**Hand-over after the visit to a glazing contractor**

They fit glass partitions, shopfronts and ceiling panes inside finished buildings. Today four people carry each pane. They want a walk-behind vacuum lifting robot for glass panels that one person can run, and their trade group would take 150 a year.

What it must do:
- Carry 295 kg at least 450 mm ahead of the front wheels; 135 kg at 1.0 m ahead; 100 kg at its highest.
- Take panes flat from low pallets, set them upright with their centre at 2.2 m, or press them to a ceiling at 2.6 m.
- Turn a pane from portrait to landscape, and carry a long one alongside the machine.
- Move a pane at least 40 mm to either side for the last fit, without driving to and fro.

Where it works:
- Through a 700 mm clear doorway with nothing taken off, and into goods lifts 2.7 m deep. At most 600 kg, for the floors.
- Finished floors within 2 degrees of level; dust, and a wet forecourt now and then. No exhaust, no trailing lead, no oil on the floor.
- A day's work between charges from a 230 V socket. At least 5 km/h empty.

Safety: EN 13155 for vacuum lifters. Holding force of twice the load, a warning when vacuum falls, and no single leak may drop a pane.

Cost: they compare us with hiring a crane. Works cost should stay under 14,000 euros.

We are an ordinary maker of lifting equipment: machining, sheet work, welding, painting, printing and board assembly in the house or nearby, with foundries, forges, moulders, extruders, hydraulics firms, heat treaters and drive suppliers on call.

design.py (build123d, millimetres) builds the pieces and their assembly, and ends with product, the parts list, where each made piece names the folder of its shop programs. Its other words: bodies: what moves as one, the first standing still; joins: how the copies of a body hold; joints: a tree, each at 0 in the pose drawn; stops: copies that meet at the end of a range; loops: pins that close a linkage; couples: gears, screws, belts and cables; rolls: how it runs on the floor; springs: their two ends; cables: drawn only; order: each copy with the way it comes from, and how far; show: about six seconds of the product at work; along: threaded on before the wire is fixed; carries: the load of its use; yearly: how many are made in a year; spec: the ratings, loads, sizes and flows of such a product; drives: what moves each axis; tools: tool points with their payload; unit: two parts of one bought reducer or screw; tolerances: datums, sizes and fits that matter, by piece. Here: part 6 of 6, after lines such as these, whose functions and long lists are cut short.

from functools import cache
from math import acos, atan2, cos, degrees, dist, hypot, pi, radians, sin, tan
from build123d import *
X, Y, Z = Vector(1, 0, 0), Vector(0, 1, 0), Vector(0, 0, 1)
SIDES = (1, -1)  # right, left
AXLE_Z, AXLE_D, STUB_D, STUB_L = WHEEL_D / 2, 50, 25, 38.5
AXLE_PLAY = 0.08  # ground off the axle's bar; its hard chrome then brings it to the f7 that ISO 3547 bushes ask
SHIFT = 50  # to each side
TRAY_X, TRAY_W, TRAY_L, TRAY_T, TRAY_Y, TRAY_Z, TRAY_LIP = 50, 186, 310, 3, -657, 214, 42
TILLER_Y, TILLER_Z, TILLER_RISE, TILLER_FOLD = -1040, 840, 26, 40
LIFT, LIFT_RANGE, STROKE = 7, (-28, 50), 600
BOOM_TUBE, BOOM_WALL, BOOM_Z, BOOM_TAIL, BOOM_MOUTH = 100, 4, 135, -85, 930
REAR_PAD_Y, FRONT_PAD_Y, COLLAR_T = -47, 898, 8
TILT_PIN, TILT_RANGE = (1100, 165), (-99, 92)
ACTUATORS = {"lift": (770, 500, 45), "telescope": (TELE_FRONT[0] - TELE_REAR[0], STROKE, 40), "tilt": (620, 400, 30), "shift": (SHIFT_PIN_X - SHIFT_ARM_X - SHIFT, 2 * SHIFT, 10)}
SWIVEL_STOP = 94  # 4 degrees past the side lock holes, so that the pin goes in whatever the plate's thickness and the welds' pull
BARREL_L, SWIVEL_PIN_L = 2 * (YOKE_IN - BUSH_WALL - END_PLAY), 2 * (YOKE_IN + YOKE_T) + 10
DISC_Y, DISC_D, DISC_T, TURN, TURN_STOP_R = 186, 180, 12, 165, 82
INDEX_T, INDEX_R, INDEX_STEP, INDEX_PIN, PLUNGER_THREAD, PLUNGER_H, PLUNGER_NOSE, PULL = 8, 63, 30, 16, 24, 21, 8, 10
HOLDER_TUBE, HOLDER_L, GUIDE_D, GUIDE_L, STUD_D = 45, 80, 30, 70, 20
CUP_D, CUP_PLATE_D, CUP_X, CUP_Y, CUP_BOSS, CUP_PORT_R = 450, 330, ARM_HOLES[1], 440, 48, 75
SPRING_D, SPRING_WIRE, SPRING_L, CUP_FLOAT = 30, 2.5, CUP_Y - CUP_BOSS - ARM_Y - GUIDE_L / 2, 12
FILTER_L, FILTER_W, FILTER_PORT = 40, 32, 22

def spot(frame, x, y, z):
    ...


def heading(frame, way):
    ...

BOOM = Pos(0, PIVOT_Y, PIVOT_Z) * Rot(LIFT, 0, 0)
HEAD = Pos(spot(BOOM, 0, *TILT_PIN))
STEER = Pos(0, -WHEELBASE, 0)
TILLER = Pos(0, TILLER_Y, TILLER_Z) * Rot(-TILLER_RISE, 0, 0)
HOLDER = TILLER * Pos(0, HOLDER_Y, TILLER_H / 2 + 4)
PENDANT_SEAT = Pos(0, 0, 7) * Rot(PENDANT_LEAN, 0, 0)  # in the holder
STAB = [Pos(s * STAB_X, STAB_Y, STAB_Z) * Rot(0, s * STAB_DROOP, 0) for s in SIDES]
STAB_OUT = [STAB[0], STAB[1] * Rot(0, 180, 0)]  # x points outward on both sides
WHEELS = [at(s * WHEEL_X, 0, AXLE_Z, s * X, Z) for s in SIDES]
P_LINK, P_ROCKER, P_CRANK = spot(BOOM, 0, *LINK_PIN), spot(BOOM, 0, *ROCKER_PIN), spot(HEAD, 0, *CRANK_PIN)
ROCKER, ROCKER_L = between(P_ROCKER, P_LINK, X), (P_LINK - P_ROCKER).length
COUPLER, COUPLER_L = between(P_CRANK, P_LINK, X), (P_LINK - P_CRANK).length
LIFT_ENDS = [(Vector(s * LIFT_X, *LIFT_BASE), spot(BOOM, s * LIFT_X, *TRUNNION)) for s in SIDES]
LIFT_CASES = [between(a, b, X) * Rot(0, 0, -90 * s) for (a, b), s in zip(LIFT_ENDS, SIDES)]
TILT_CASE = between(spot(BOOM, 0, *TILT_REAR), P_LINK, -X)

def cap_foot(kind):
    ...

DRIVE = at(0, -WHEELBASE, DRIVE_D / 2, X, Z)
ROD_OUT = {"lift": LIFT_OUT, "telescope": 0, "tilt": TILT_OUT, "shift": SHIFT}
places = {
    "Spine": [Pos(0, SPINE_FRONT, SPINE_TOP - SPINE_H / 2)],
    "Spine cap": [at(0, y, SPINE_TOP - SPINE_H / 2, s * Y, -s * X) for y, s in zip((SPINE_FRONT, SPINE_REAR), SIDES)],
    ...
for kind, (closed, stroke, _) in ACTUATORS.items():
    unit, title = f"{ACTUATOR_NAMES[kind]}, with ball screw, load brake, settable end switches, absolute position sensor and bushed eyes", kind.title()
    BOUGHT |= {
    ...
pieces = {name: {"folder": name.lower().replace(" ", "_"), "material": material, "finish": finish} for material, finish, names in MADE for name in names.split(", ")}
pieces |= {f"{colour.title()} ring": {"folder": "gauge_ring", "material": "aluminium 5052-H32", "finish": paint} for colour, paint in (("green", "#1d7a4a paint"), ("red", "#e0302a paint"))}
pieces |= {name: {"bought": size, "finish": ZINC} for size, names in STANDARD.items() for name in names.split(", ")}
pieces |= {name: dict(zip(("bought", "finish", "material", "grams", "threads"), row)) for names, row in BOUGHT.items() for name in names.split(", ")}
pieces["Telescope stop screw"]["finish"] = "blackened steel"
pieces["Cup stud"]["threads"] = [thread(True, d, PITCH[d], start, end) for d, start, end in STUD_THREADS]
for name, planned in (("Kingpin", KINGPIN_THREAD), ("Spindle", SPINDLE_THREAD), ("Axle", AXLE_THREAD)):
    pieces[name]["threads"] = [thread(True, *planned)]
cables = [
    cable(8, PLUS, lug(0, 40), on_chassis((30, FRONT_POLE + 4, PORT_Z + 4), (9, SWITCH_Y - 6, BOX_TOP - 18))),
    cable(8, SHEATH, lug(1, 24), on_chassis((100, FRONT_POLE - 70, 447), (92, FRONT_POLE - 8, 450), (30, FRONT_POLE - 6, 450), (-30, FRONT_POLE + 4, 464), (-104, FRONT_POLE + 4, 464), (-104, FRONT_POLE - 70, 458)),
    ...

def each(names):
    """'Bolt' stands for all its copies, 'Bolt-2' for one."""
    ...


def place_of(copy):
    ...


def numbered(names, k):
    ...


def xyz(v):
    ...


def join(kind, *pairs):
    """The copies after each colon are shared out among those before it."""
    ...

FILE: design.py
def joint(kind, name, on, moves, place, way=Z, span=None, **more):
    return {"name": name, "type": kind, "on": on, "moves": moves, "at": xyz(place.position), "axis": xyz(heading(place, way)), **({"range": list(span)} if span else {}), **more}


def ends(name, span, first, second=None):
    return [{"joint": name, "at": end, "between": each(copies)} for end, copies in zip(span, (first, second or first))]


def put(names, way=Z, travel=150):
    return [{"put": [copy], "from": xyz(way), "travel": travel} for copy in each(names)]


def fit(names, travel=70, way=Z):
    """Each copy comes along an axis of its own place."""
    return [step for copy in each(names) for step in put(copy, heading(place_of(copy), way), travel)]


def unit(names, way=Z, travel=150, **more):
    return [{"put": each(names), "from": xyz(way), "travel": travel, **more}]


def aside(name, way, travel, *steps, **more):
    """Built on the bench, then fitted as one."""
    return [{"group": name, "steps": sum(steps, [])}, {"put": ["@" + name], "from": xyz(way), "travel": travel, **more}]


def actuator(kind, k=1, rod=False):
    names = ("case", "eye", "eye bush", "motor", "screw", "thrust bearing", "tube", "cap") + ("rod", "rod bush") * rod
    return numbered(", ".join(f"{kind} {name}" for name in names if f"{kind} {name}" in places), k)


def pinned(pin, washer, k):
    return fit(pin, 150) + fit(numbered(f"{washer} washer, {washer} pin screw", k), 40)


HANDS = list(zip(("right", "left"), SIDES, (1, 2)))
BOOM_UP, BOOM_AHEAD = heading(BOOM, Z), heading(BOOM, Y)
GRIP_PARTS, DRIVE_PARTS = "Grip base, Grip top, Belly switch, Throttle, Stop button, Horn button", "Drive motor, Drive rotor, Drive stub, Drive rim, Drive tyre, Drive brake"
ARM_CLIP_PARTS = "Arm clip-1, Arm clip-2, Arm clip-3, Clip screw-6, Clip screw-7, Clip screw-8, Arm screw"
FRONT_PADS, REAR_PADS = (", ".join(numbered(names, k) for k in ks) for names, ks in (("Slide pad, Pad shim", (1, 2, 3, 4)), ("Pad shim, Slide pad", (5, 6, 7, 8))))

# The telescope's actuator is pinned at both ends and the side shift's at one, but neither swings: their cases and rods are listed with the links
bodies = {name: each(names) for name, names in {
    "front axle": "Axle, Shift arm, Shift nut, Shift bolt, Shift rod, Wheel bearing inner, Wheel spacer, Axle washer, Axle screw",
    **{f"{hand} wheel": numbered("Wheel rim, Front tyre, Wheel cap", k) + f", Wheel bearing outer-{2 * k - 1}, Wheel bearing outer-{2 * k}" for hand, _, k in HANDS},
    **{f"{hand} stabiliser": numbered("Stabiliser root, Stabiliser arm, Roller stub, Roller washer, Roller screw", k) for hand, _, k in HANDS},
    **{f"{hand} roller": f"Roller-{k}" for hand, _, k in HANDS},
    **{f"{hand} stabiliser pin": f"Stabiliser pin-{k}" for hand, _, k in HANDS},
    "fork": "Fork leg, Brake leg, Fork bridge, Fork hub, Kingpin, Steering stop screw, Lower bearing cone, Upper bearing cone, Kingpin nut, Steering cap, Wheel guard, Guard screw, Drive clip-1, Clip screw-4, "
            "Drive motor, Drive stub, Drive brake, Axle disc, Drive nut, Motor screw, Tiller foot, Foot cheek, Tiller post, Foot bolt, Cross bolt, Cross nut, Hinge bolt, Hinge nut",
    "drive wheel": "Drive rim, Drive tyre", "drive rotor": "Drive rotor",
    "tiller": f"Tiller arm, Tiller sleeve, Tiller plug, Tiller collar, Shank bolt, Shank nut, Pendant holder, Holder screw, Pendant, Pendant keys, {GRIP_PARTS}",
    "tiller pin": "Tiller pin",
    "boom": f"Outer tube, Boom cheek, Boom rib, Trunnion, Long boss, Collar plate, Collar screw, {FRONT_PADS}, Stop boss, Twin clip, Clip screw-3, Telescope stop screw, Tail frame, Tail cover, Tail screw, Junction base, Junction cover, Junction grommet, "
            "Junction nut, Junction screw, Boom terminals, Terminal screw, Warning lamp, Release button, Panel nut-4, Panel nut-5, Panel nut-6, Angle sensor, Pivot pin, Pivot keeper, Keeper screw, Big pin screw-3, Telescope pin, "
            "Small washer-1, Small pin screw-1, Trunnion pin, Trunnion washer, Trunnion screw, Chain trough, Chain anchor, Chain screw-1, Chain screw-2, " + actuator("Telescope"),
    **{f"{hand} lift case": actuator("Lift", k) for hand, _, k in HANDS},
    **{f"{hand} lift rod": numbered("Lift rod, Lift rod bush", k) for hand, _, k in HANDS},
    "sliding tube": f"Inner tube, Inner cap, Pad peg, {REAR_PADS}, Chain driver, Chain screw-3, Chain screw-4, {ARM_CLIP_PARTS}, Tip cheek, Arm web, Short boss, "
                    "Telescope rod, Telescope rod bush, Cheek pin, Wrist pin-1, Big washer-1, Big pin screw-1, " + ", ".join(numbered("Small washer, Small pin screw", k) for k in (2, 3, 4)),
    "tilt case": actuator("Tilt"), "tilt rod": "Tilt rod, Tilt rod bush",
    "rocker": "Rocker plate, Rocker sleeve, Rocker bush, Link pin, Small washer-5, Small pin screw-5",
    "coupler": "Coupler, Coupler bridge, Coupler bush, Short pin-2, Small washer-7, Small pin screw-7",
    "wrist": "Crank plate, Tilt sleeve, Tilt bush, Crank bush, Swivel barrel, Swivel bush, Swivel sector",
    "yoke": "Upper yoke, Lower yoke, Wrist disc, Spindle, Rotation stop screw, Plunger body, Swivel sensor, Hub bearing cone, Seal sleeve, Spindle nut, Arm clip-4, Clip screw-9, Wrist pin-2, Big washer-2, Big pin screw-2",
    "swivel pin": "Swivel pin", "rotation plunger": "Plunger pin",
    "cross": "Siren, Panel nut-7, Lid gasket, Bar plug, Bar grommet, Hub dowel, "
             "Hub, Hub socket, Hub bearing cup, Hub seal, Main bar, Index plate, Hub screw, Bar spacer, Bar screw, Vacuum box, Vacuum lid, Vacuum box nut, Vacuum lid screw, Green ring, Red ring, Gauge, Gauge needle, Gauge screw, "
             "Tank tube, Tank cap, Tank screw, Gauge elbow, Release valve, Check valve, Vacuum switch, Filter, Alarm switch, Lead saddle, Saddle screw, Pump, Pump screw, Head terminals, Block screw, Alarm post, Alarm board, Alarm board screw, "
             "Coupling, Coupling nut, Cross sleeve, Cross arm, Arm pin, Cup sleeve, Stud guide, Cup pin, Cup spring",
    **{f"cup {k}": numbered("Cup stud, Stud washer, Stud nut, Cup plate, Cup seal", k) for k in range(1, 5)},
}.items()}
bodies["chassis"] = [copy for copy in each(", ".join(places)) if not any(copy in copies for copies in bodies.values())]

joins = join(
    "weld", "Spine: Spine cap, Nose plate, Mast, Lift beam, Outrigger beam, Bearer, Bulkhead, Bulkhead gusset", "Nose tube: Nose plate", "Nose plate-1: Shift lug", "Mast: Mast cap, Pivot sleeve, Neck plate, Neck deck",
    "Head tube: Neck plate, Neck deck", "Neck deck: Neck plate", "Lift beam: Lift lug", "Outrigger beam: Outrigger plate", "Battery tray: Bearer-1, Bearer-3, Bearer-2, Bearer-4",
    "Socket plate: Bearer-1, Battery tray-1", "Bulkhead: Bulkhead gusset, Cover floor", "Tow plate: Tow lug", "Front cover: Cover side",
    "Stabiliser back: Stabiliser cheek", "Stabiliser post: Stabiliser cheek", "Stabiliser arm: Stabiliser root", "Stabiliser arm: Roller stub", "Fork bridge: Fork leg, Brake leg, Fork hub", "Tiller foot: Foot cheek", "Tiller post: Foot cheek",
    "Tiller arm: Tiller sleeve", "Outer tube: Boom cheek, Boom rib, Collar plate, Stop boss, Tail frame, Junction base, Chain trough", "Boom rib: Boom cheek", "Boom cheek: Trunnion", "Boom cheek: Long boss",
    "Inner tube: Inner cap, Tip cheek", "Arm web: Tip cheek", "Tip cheek: Short boss-1, Short boss-3, Short boss-2, Short boss-4", "Rocker sleeve: Rocker plate", "Coupler bridge: Coupler",
    "Crank plate: Tilt sleeve, Swivel barrel, Swivel sector", "Swivel barrel: Swivel sector", "Wrist disc: Upper yoke, Lower yoke, Spindle", "Hub: Hub socket", "Tank tube: Tank cap", "Cross sleeve: Cross arm", "Cup sleeve: Stud guide",
) + join(
    # dry bushes are drawn at their housings' size, and clinch nuts without their knurl; both are oversize as sold
    "press", "Nose tube: Axle bush, Axle wiper", "Pivot sleeve: Pivot bush", "Wheel rim: Wheel bearing outer", "Wheel rim: Wheel cap", "Head tube: Lower bearing cup, Upper bearing cup, Steering seal", "Kingpin: Fork hub", "Tiller arm: Tiller plug",
    "Axle: Shift arm",
    "Rocker sleeve: Rocker bush", "Coupler: Coupler bush", "Tilt sleeve: Tilt bush", "Crank plate: Crank bush", "Swivel barrel: Swivel bush", "Hub: Hub bearing cup, Hub seal, Hub dowel", "Main bar: Bar plug",
    "Charger lid: Charger nut", "Battery tray: Tray nut", "Vacuum box: Alarm post", "Gauge: Gauge needle",
) + join("crimp", "Battery box: Box nut", "Vacuum box: Vacuum box nut", "Bulkhead: Cover nut", "Junction base: Junction nut") + join("rests", "Pendant holder: Pendant", "Battery tray: Battery") + join(
    "snap", "Cross sleeve: Arm pin", "Cup sleeve: Cup pin", "Mast: Mast grommet", "Bulkhead: Frame grommet", "Battery tray: Tray grommet", "Console: Console grommet, Way grommet", "Front cover: Cover grommet",
    "Charger lid: Lid grommet", "Junction cover: Junction grommet", "Vacuum box: Bar grommet", "Neck deck: Deck grommet",
) + join("glue", "Vacuum lid: Lid gasket")

LIFT_SPAN, TILT_SPAN = [a - LIFT for a in LIFT_RANGE], [a + LIFT for a in TILT_RANGE]
ROD_SPANS = {kind: (-out, ACTUATORS[kind][1] - out) for kind, out in ROD_OUT.items()}
QUARTER, PIN_OUT, SWIVEL_PIN_OUT = 90, 80, SWIVEL_PIN_L + 4
joints = [
    joint("slide", "side shift", "front axle", "chassis", places["Axle"][0], -Z, ROD_SPANS["shift"]),
    joint("hinge", "steering", "chassis", "fork", STEER, Z, (-QUARTER, QUARTER), holds_by="hand"),
    joint("hinge", "drive", "fork", "drive wheel", DRIVE, -Z),
    joint("hinge", "drive rotor", "fork", "drive rotor", DRIVE, -Z),
    joint("slide", "tiller pin", "fork", "tiller pin", place_of("Tiller pin-1"), Z, (0, PIN_OUT), comes_out=True),
    joint("hinge", "tiller fold", "fork", "tiller", TILLER, -X, (0, TILLER_FOLD), after={"tiller pin": PIN_OUT}, holds_by=each("Tiller pin, Tiller arm")),
    joint("hinge", "lift", "chassis", "boom", BOOM, X, LIFT_SPAN),  # end switches set its range and the tilt's; right down, the telescope must be out for the head to clear the wheels
    joint("slide", "telescope", "boom", "sliding tube", BOOM * Pos(0, FRONT_PAD_Y, BOOM_Z), Y, (0, STROKE)),
    joint("hinge", "tilt", "sliding tube", "wrist", HEAD, X, TILT_SPAN),
    joint("hinge", "rocker", "sliding tube", "rocker", ROCKER, X),
    joint("hinge", "coupler", "rocker", "coupler", Pos(P_LINK), X),
    joint("hinge", "tilt case", "sliding tube", "tilt case", TILT_CASE, X),
    joint("slide", "tilt rod", "tilt case", "tilt rod", TILT_CASE * Pos(0, 0, cap_foot("tilt")), Z, ROD_SPANS["tilt"]),
    joint("slide", "swivel pin", "yoke", "swivel pin", place_of("Swivel pin-1"), Z, (0, SWIVEL_PIN_OUT), comes_out=True),
    joint("hinge", "swivel", "wrist", "yoke", place_of("Swivel barrel-1"), Z, (-SWIVEL_STOP, SWIVEL_STOP), after={"swivel pin": SWIVEL_PIN_OUT}, holds_by=each("Swivel pin, Swivel sector-1")),
    joint("slide", "rotation plunger", "yoke", "rotation plunger", place_of("Plunger pin-1"), Z, (0, PULL), holds_by=each("Plunger pin, Plunger body")),
    joint("hinge", "rotation", "yoke", "cross", place_of("Hub-1"), Z, (-TURN, TURN), after={"rotation plunger": PULL}, holds_by=each("Plunger pin, Index plate")),
]
stops = (ends("side shift", ROD_SPANS["shift"], "Shift rod, Shift case", "Shift rod, Shift cap") + ends("telescope", (0, STROKE), "Telescope rod, Telescope case", "Telescope rod, Telescope cap")
         + ends("steering", (-QUARTER, QUARTER), "Steering stop screw, Neck plate-1", "Steering stop screw, Neck plate-2") + ends("tiller fold", (0, TILLER_FOLD), "Tiller arm, Tiller post")
         + ends("swivel", (-SWIVEL_STOP, SWIVEL_STOP), "Crank plate, Lower yoke") + ends("rotation", (-TURN, TURN), "Rotation stop screw, Index plate") + ends("rotation plunger", (0, PULL), "Plunger pin, Plunger body"))
loops = [{"between": pair_, "at": xyz(p), "axis": xyz(X)} for pair_, p in ((["coupler", "wrist"], P_CRANK), (["tilt rod", "rocker"], P_LINK))]
for hand, s, k in HANDS:
    joints += [
        joint("hinge", f"{hand} wheel", "front axle", f"{hand} wheel", WHEELS[k - 1], -s * Z),
        joint("slide", f"{hand} stabiliser pin", "chassis", f"{hand} stabiliser pin", place_of(f"Stabiliser pin-{k}"), Z, (0, PIN_OUT), comes_out=True),
        joint("hinge", f"{hand} stabiliser", "chassis", f"{hand} stabiliser", STAB[k - 1], s * Z, (0, QUARTER), after={f"{hand} stabiliser pin": PIN_OUT}, holds_by=each(numbered("Stabiliser pin, Stabiliser root", k))),
        joint("hinge", f"{hand} roller", f"{hand} stabiliser", f"{hand} roller", place_of(f"Roller-{k}")),
        joint("hinge", f"{hand} lift case", "chassis", f"{hand} lift case", Pos(LIFT_ENDS[k - 1][0]), X),
        joint("slide", f"{hand} lift rod", f"{hand} lift case", f"{hand} lift rod", LIFT_CASES[k - 1] * Pos(0, 0, cap_foot("lift")), Z, ROD_SPANS["lift"]),
    ]
    stops += ends(f"{hand} stabiliser", (0, QUARTER), numbered("Stabiliser root, Stabiliser post", k))
    loops.append({"between": [f"{hand} lift rod", "boom"], "at": xyz(LIFT_ENDS[k - 1][1]), "axis": xyz(X)})
springs = []
for k, guide in enumerate(places["Stud guide"], 1):
    joints.append(joint("slide", f"cup {k}", "cross", f"cup {k}", guide, -Z, (0, CUP_FLOAT)))
    stops += ends(f"cup {k}", (0, CUP_FLOAT), numbered("Stud washer, Stud guide", k), numbered("Cup stud, Stud guide", k))
    springs.append({"copy": f"Cup spring-{k}", "from": ["cross", xyz(spot(guide, 0, 0, GUIDE_L / 2))], "to": [f"cup {k}", xyz(spot(guide, 0, 0, GUIDE_L / 2 + SPRING_L))]})

order = put("Neck plate-1") + put("Head tube, Neck plate-2", -X) + put("Neck deck") + put("Mast", Y, 300) + put("Spine", -Z)
order += fit("Spine cap, Mast cap") + put("Nose plate-1", X) + put("Nose plate-2", -X) + put("Shift lug", X) + fit("Nose tube, Pivot sleeve", 300) + fit("Lift beam, Bearer") + put("Lift lug")
order += fit("Outrigger beam, Outrigger plate", 100, X) + put("Battery tray", Z, 350) + put("Socket plate", X) + put("Bulkhead, Bulkhead gusset", Z, 250) + put("Cover floor", Z, 250)
order += fit("Cable gland, Drive gland, Mast grommet, Frame grommet, Tray grommet, Deck grommet, Tray nut, Grease nipple", 12)
order += fit("Cover nut, Loom clip, Drive clip-2, Clip screw-1, Clip screw-2, Clip screw-5", 20) + fit("Axle bush, Axle wiper, Pivot bush")
order += aside("front axle", -X, 650, put("Axle"), put("Shift arm, Shift nut", -X, 200))
order += unit(actuator("Shift", rod=True), Z, 200) + [{"put": ["Short pin-1"], "path": [xyz(-56 * Y), xyz(400 * Z)]}] + fit("Small washer-6, Small pin screw-6, Shift bolt")

for hand, s, k in HANDS:
    inner, outer = (numbered("Wheel bearing inner, Wheel bearing outer", n) for n in (2 * k - 1, 2 * k))
    order += aside(f"{hand} wheel", s * X, 80, unit(numbered("Wheel rim, Front tyre", k)), unit(inner, -s * X), fit(f"Wheel spacer-{k}"), unit(outer, s * X))
    order += fit(numbered("Axle washer, Axle screw, Wheel cap", k))
    out = heading(STAB_OUT[k - 1], X)
    order += aside(f"{hand} bracket", out, 80, put(f"Stabiliser back-{k}"), put(f"Stabiliser cheek-{2 * k - 1}, Stabiliser cheek-{2 * k}", out), fit(f"Stabiliser post-{k}"))
    order += fit(", ".join(f"Bracket bolt-{4 * k - n}" for n in range(4)), 120)
    order += aside(f"{hand} stabiliser", out, 100, put(f"Stabiliser root-{k}"), put(f"Stabiliser arm-{k}", -Y), fit(numbered("Roller stub, Roller, Roller washer, Roller screw", k), 90))
    order += fit(f"Stabiliser pivot-{k}", 80) + fit(numbered("Small washer, Small pin screw", 7 + k), 30) + fit(f"Stabiliser pin-{k}", 80)
# The seal keeps the lower cone in its cup while the kingpin slides up through both; the nut then sets the upper cone
order += unit("Lower bearing cone, Lower bearing cup", -Z, 60) + put("Steering seal", -Z, 60)
order += aside("fork", -Z, 400, put("Fork bridge"), put("Fork leg, Brake leg", -Z), put("Fork hub, Kingpin"), fit("Steering stop screw"),
               unit(DRIVE_PARTS, -Z, 250), fit("Motor screw, Axle disc, Drive nut"), fit("Wheel guard", 60, -Y), fit("Guard screw, Drive clip-1, Clip screw-4", 30))
order += unit("Upper bearing cone, Upper bearing cup", Z, 120) + fit("Kingpin nut, Steering cap", 110)
order += aside("tiller foot", Z, 90, put("Tiller foot"), put("Foot cheek-1", X), put("Foot cheek-2", -X), fit("Tiller post", 90)) + fit("Cross bolt, Cross nut, Foot bolt", 90)
order += aside("tiller", heading(TILLER, Z), 100, put("Tiller arm"), fit("Tiller sleeve, Tiller plug"), fit("Tiller collar", 80, -Y), unit(GRIP_PARTS, heading(TILLER, -Y), 200),
               fit("Shank bolt, Shank nut, Pendant holder, Holder screw"), unit("Pendant, Pendant keys", heading(HOLDER * PENDANT_SEAT, Z), 90))
order += fit("Hinge bolt, Hinge nut, Tiller pin", 90)
order += fit("Traction controller, Contactor, Fuse block, Motor driver, Bulkhead screw, Control post, Control board, Control board screw, Turn sensor, Sensor screw-3, Sensor screw-4", 60)
order += fit("Pendant socket, Panel nut-3", 40)
order += aside("console", Z, 120, put("Console"), fit("Console grommet, Way grommet, Main switch, Battery meter, Panel nut-1, Panel nut-2", 40)) + fit("Console screw", 30)
order += fit("Tie rod", 60) + [{"put": [f"Battery-{k}"], "path": [xyz(TRAY_LIP * Z), xyz(s * (TRAY_W + 20) * X)]} for _, s, k in HANDS]  # over the tray's lip, from the side
order += fit("Battery clamp, Tie nut") + unit("Fuse bar, Fuse insulator, Fuse stud") + fit("Pole fuse, Cable lug, Fuse nut, Pole screw")
for hand, s, k in HANDS:
    # box and lid come off as one, sideways, past the ballast
    lid = put("Battery lid", Z, 60) if s > 0 else aside("charger", Z, 60, put("Charger lid"), fit("Charger nut, Lid grommet", 20), put("Charger"), fit("Charger screw", 30))
    order += aside(f"{hand} battery box", s * X, 220, put(f"Battery box-{k}"), fit(f"Box nut-{2 * k - 1}, Box nut-{2 * k}", 20), lid, fit(f"Lid screw-{2 * k - 1}, Lid screw-{2 * k}", 30))
order += fit("Box screw", 30)
order += aside("tow plate", -Y, 80, put("Tow plate"), put("Tow lug", Y), fit("Tow washer, Tow bolt, Tow nut")) + fit("Neck screw", 30)
order += fit("Ballast bar", 400) + fit("Ballast spacer, Ballast, Ballast screw", 200)
# Each trunnion is welded to its cheek and tapped there, before the tube closes the back of its hole
cheeks = [aside(f"{hand} boom cheek", s * X, 150, put(f"Boom cheek-{k}"), fit(f"Trunnion-{k}", 30)) for hand, s, k in HANDS]
order += aside(
    "boom", BOOM_UP, 200, put("Outer tube"), *cheeks, put("Boom rib, Junction base", BOOM_UP), put("Long boss", -BOOM_UP, 100), fit("Collar plate, Stop boss, Tail frame"),
    put("Chain trough", -X), fit("Twin clip, Clip screw-3, Chain anchor, Chain screw-1, Chain screw-2", 20),
    aside("sliding tube", BOOM_AHEAD, 1050, put("Inner tube"), fit("Inner cap"), put("Tip cheek-1", X), put("Arm web, Tip cheek-2", -X), fit("Short boss", 25),
          fit(f"Pad peg, {REAR_PADS}", 20), fit(FRONT_PADS, 20, -Z), fit(f"Chain driver, Chain screw-3, Chain screw-4, {ARM_CLIP_PARTS}", 20)),
    fit("Collar screw, Telescope stop screw, Tail cover, Tail screw, Angle sensor, Junction nut, Boom terminals, Terminal screw", 25),
    aside("junction cover", BOOM_UP, 70, put("Junction cover"), fit("Junction grommet, Warning lamp, Release button, Panel nut-4, Panel nut-5, Panel nut-6", 40)), fit("Junction screw", 20),
    unit(actuator("Telescope", rod=True), -BOOM_UP, 200), pinned("Telescope pin", "Small", 1), pinned("Cheek pin-1", "Small", 2))
order += fit("Pivot pin", 150) + fit("Pivot keeper, Keeper screw, Big pin screw-3", 40)
for hand, s, k in HANDS:
    order += unit(actuator("Lift", k, rod=True), s * X, 200, turn={"at": xyz(LIFT_ENDS[k - 1][1]), "axis": xyz(X), "angle": 3})
    order += fit(numbered("Trunnion pin, Trunnion washer, Trunnion screw, Load pin, Sensor screw", k))
order += aside("front cover", Z, 300, put("Front cover"), put("Cover side-1", X), put("Cover side-2", -X), put("Corner bracket", -Z), fit("Corner screw, Cover grommet", 12)) + put("Side shield", -X, 30) + fit("Cover screw", 30)
order += aside("rocker", BOOM_UP, 150, put("Rocker sleeve"), put("Rocker plate-1", X), put("Rocker plate-2", -X), fit("Rocker bush")) + pinned("Cheek pin-3", "Small", 4)
order += aside("wrist", Y, 120, put("Crank plate"), fit("Tilt sleeve"), put("Swivel barrel", Y), put("Swivel sector-1"), put("Swivel sector-2", -Z), fit("Tilt bush, Crank bush, Swivel bush"),
               aside("coupler", heading(COUPLER, Z), 100, put("Coupler-1"), put("Coupler bridge, Coupler-2", -X), fit("Coupler bush")), pinned("Short pin-2", "Small", 7))
order += pinned("Wrist pin-1", "Big", 1) + unit(actuator("Tilt", rod=True), BOOM_UP, 150) + pinned("Cheek pin-2", "Small", 3) + pinned("Link pin", "Small", 5)
order += aside("yoke", Y, 120, put("Wrist disc"), put("Spindle, Upper yoke, Lower yoke", -Y), fit("Rotation stop screw, Swivel sensor, Arm clip-4, Clip screw-9"), unit("Plunger body, Plunger pin", -Y, 30))
order += pinned("Wrist pin-2", "Big", 2) + fit("Swivel pin", SWIVEL_PIN_OUT)
# The head slides onto the spindle with its rear cone kept in by the seal; the nut then sets the front cone through the seal's sleeve
order += aside(
    "head", Y, 120, put("Vacuum box"), fit("Vacuum box nut, Bar grommet, Alarm post, Lead saddle, Saddle screw", 20),
    aside("hub", Y, 150, put("Hub"), fit("Hub socket, Hub dowel"), unit("Hub bearing cone-1, Hub bearing cup-1", -Y), put("Hub seal-1", -Y)),
    put("Index plate", -Y), fit("Hub screw"), fit("Main bar", 200), put("Bar spacer", X, 50), fit("Bar screw, Bar plug"),
    *[unit(numbered("Gauge, Gauge needle", k), Y) for k in (1, 2)], fit("Green ring, Red ring, Gauge screw"),
    fit("Pump, Head terminals, Alarm board", 150), fit("Pump screw, Block screw, Alarm board screw, Coupling, Coupling nut, Siren, Panel nut-7", 30),
    *[aside(f"{hand} tank", Y, 150, put(f"Tank tube-{k}"), fit(f"Tank cap-{2 * k - 1}, Tank cap-{2 * k}"), fit(numbered("Release valve, Check valve, Vacuum switch, Filter, Gauge elbow, Alarm switch", k))) for hand, _, k in HANDS],
    fit("Tank screw"))
order += unit("Hub bearing cone-2, Hub bearing cup-2", Y) + put("Hub seal-2, Seal sleeve, Spindle nut", Y)
order += aside("vacuum lid", Y, 150, put("Vacuum lid"), fit("Lid gasket")) + fit("Vacuum lid screw")
for k, s in enumerate(SIDES, 1):
    holders = [aside(f"holder {n}", sx * X, 120, put(f"Cup sleeve-{n}"), put(f"Stud guide-{n}", s * Z)) + fit(f"Cup pin-{n}") for n, sx in zip((2 * k - 1, 2 * k), SIDES)]
    order += aside(f"cross arm {k}", s * Z, 150, put(f"Cross arm-{k}"), put(f"Cross sleeve-{k}", -Y), *holders) + fit(f"Arm pin-{k}")
for k in range(1, 5):
    order += aside(f"cup {k}", Y, 200, unit(numbered("Cup plate, Cup seal", k)), put(numbered("Cup stud, Cup spring", k), -Y, 200)) + fit(numbered("Stud washer, Stud nut", k), 30)

PAYLOAD = 295
product = {
    "name": "Glassworker glazing robot",
    "yearly": 150,
    "pieces": pieces, "bodies": bodies, "joins": joins, "joints": joints, "stops": stops, "loops": loops, "springs": springs, "cables": cables, "order": order,
    "couples": [{"follows": "drive rotor", "drive": "drive", "ratio": 25, "between": each("Drive rotor, Drive rim"), "unit": True}],
    "rolls": {"along": xyz(Y), "wheels": [["right wheel", "Front tyre-1"], ["left wheel", "Front tyre-2"], ["drive", "Drive tyre-1"]], "driven_by": "drive"},
    "drives": [
        {"joint": "drive", "by": each("Drive motor, Drive rim"), "rated": 35, "peak": 120, "speed": 830, "brake": True},  # empty and stowed; 210 with a pane on or the boom raised
        {"joint": "side shift", "by": each("Shift case, Shift rod"), "rated": 4000, "peak": 5000, "speed": 10, "brake": True},
        {"joint": "lift", "by": each("Lift case-1, Lift rod-1"), "rated": 9100, "peak": 10500, "speed": 2.1, "brake": True},  # both actuators share it; their lever of 380 falls to 235 at the top
        {"joint": "telescope", "by": each("Telescope case, Telescope rod"), "rated": 12000, "peak": 13800, "speed": 14, "brake": True},
        {"joint": "tilt", "by": each("Tilt case, Tilt rod"), "rated": 2100, "peak": 2400, "speed": 5, "brake": True},  # its lever of 120 falls to 67 with the cups down
    ],
    "tools": [{"on": "Hub-1", "at": xyz(spot(HEAD, 0, CUP_Y, 0)), "payload_kg": PAYLOAD}],  # with the telescope in; the controller allows 135 with it out and 100 at the top
    "tolerances": {
        "Axle": {"features": [{"at": [(AXLE_D - AXLE_PLAY) / 2, 0, 0], "size": "js6"}]},  # before its chrome
        "together": [["Hub", "Index plate"]],  # the four dowels have no play, so their holes are reamed through both, and the two stay a pair
    },
    "carries": [{"on": each("Cup plate"), "newtons": round(9.81 * PAYLOAD)}],
    "show": [
        {"move": {"drive": 200, "steering": 0}, "seconds": 1},
        {"move": {"lift": 38, "telescope": STROKE, "tilt": 50}, "seconds": 1.6},
        {"move": {"lift": 0, "telescope": 0, "tilt": 0, "side shift": SHIFT}, "seconds": 1.2},
        {"move": {"side shift": -SHIFT, "rotation plunger": PULL, "swivel pin": SWIVEL_PIN_OUT}, "seconds": 0.5},
        {"move": {"rotation": 90, "swivel": -QUARTER, "side shift": 0}, "seconds": 1},
        {"move": {"rotation": 0, "swivel": 0, "steering": 40}, "seconds": 0.8},
        {"move": {"rotation plunger": 0, "swivel pin": 0}, "seconds": 0.3},
        {"move": {"lift": -22, "telescope": STROKE, "tilt": -68, "steering": 0}, "seconds": 1.4},
    ],
    "spec": {
        "grams": 590000, "size": [2410, None, None], "volts": 24, "watts": 1450,  # watts: travel, lift, side shift and vacuum at once; the cups stand out beyond the chassis's 620
        "flows": [{"of": "air", "bar": 0.7, "in": xyz(spot(inlet, 22, 0, FILTER_PORT)), "out": xyz(spot(outlet, 18, 0, 26)), "bore": 4}  # from the cups' filter through the tank to the pump
                  for inlet, outlet in zip(places["Filter"], places["Check valve"])],
    },
}
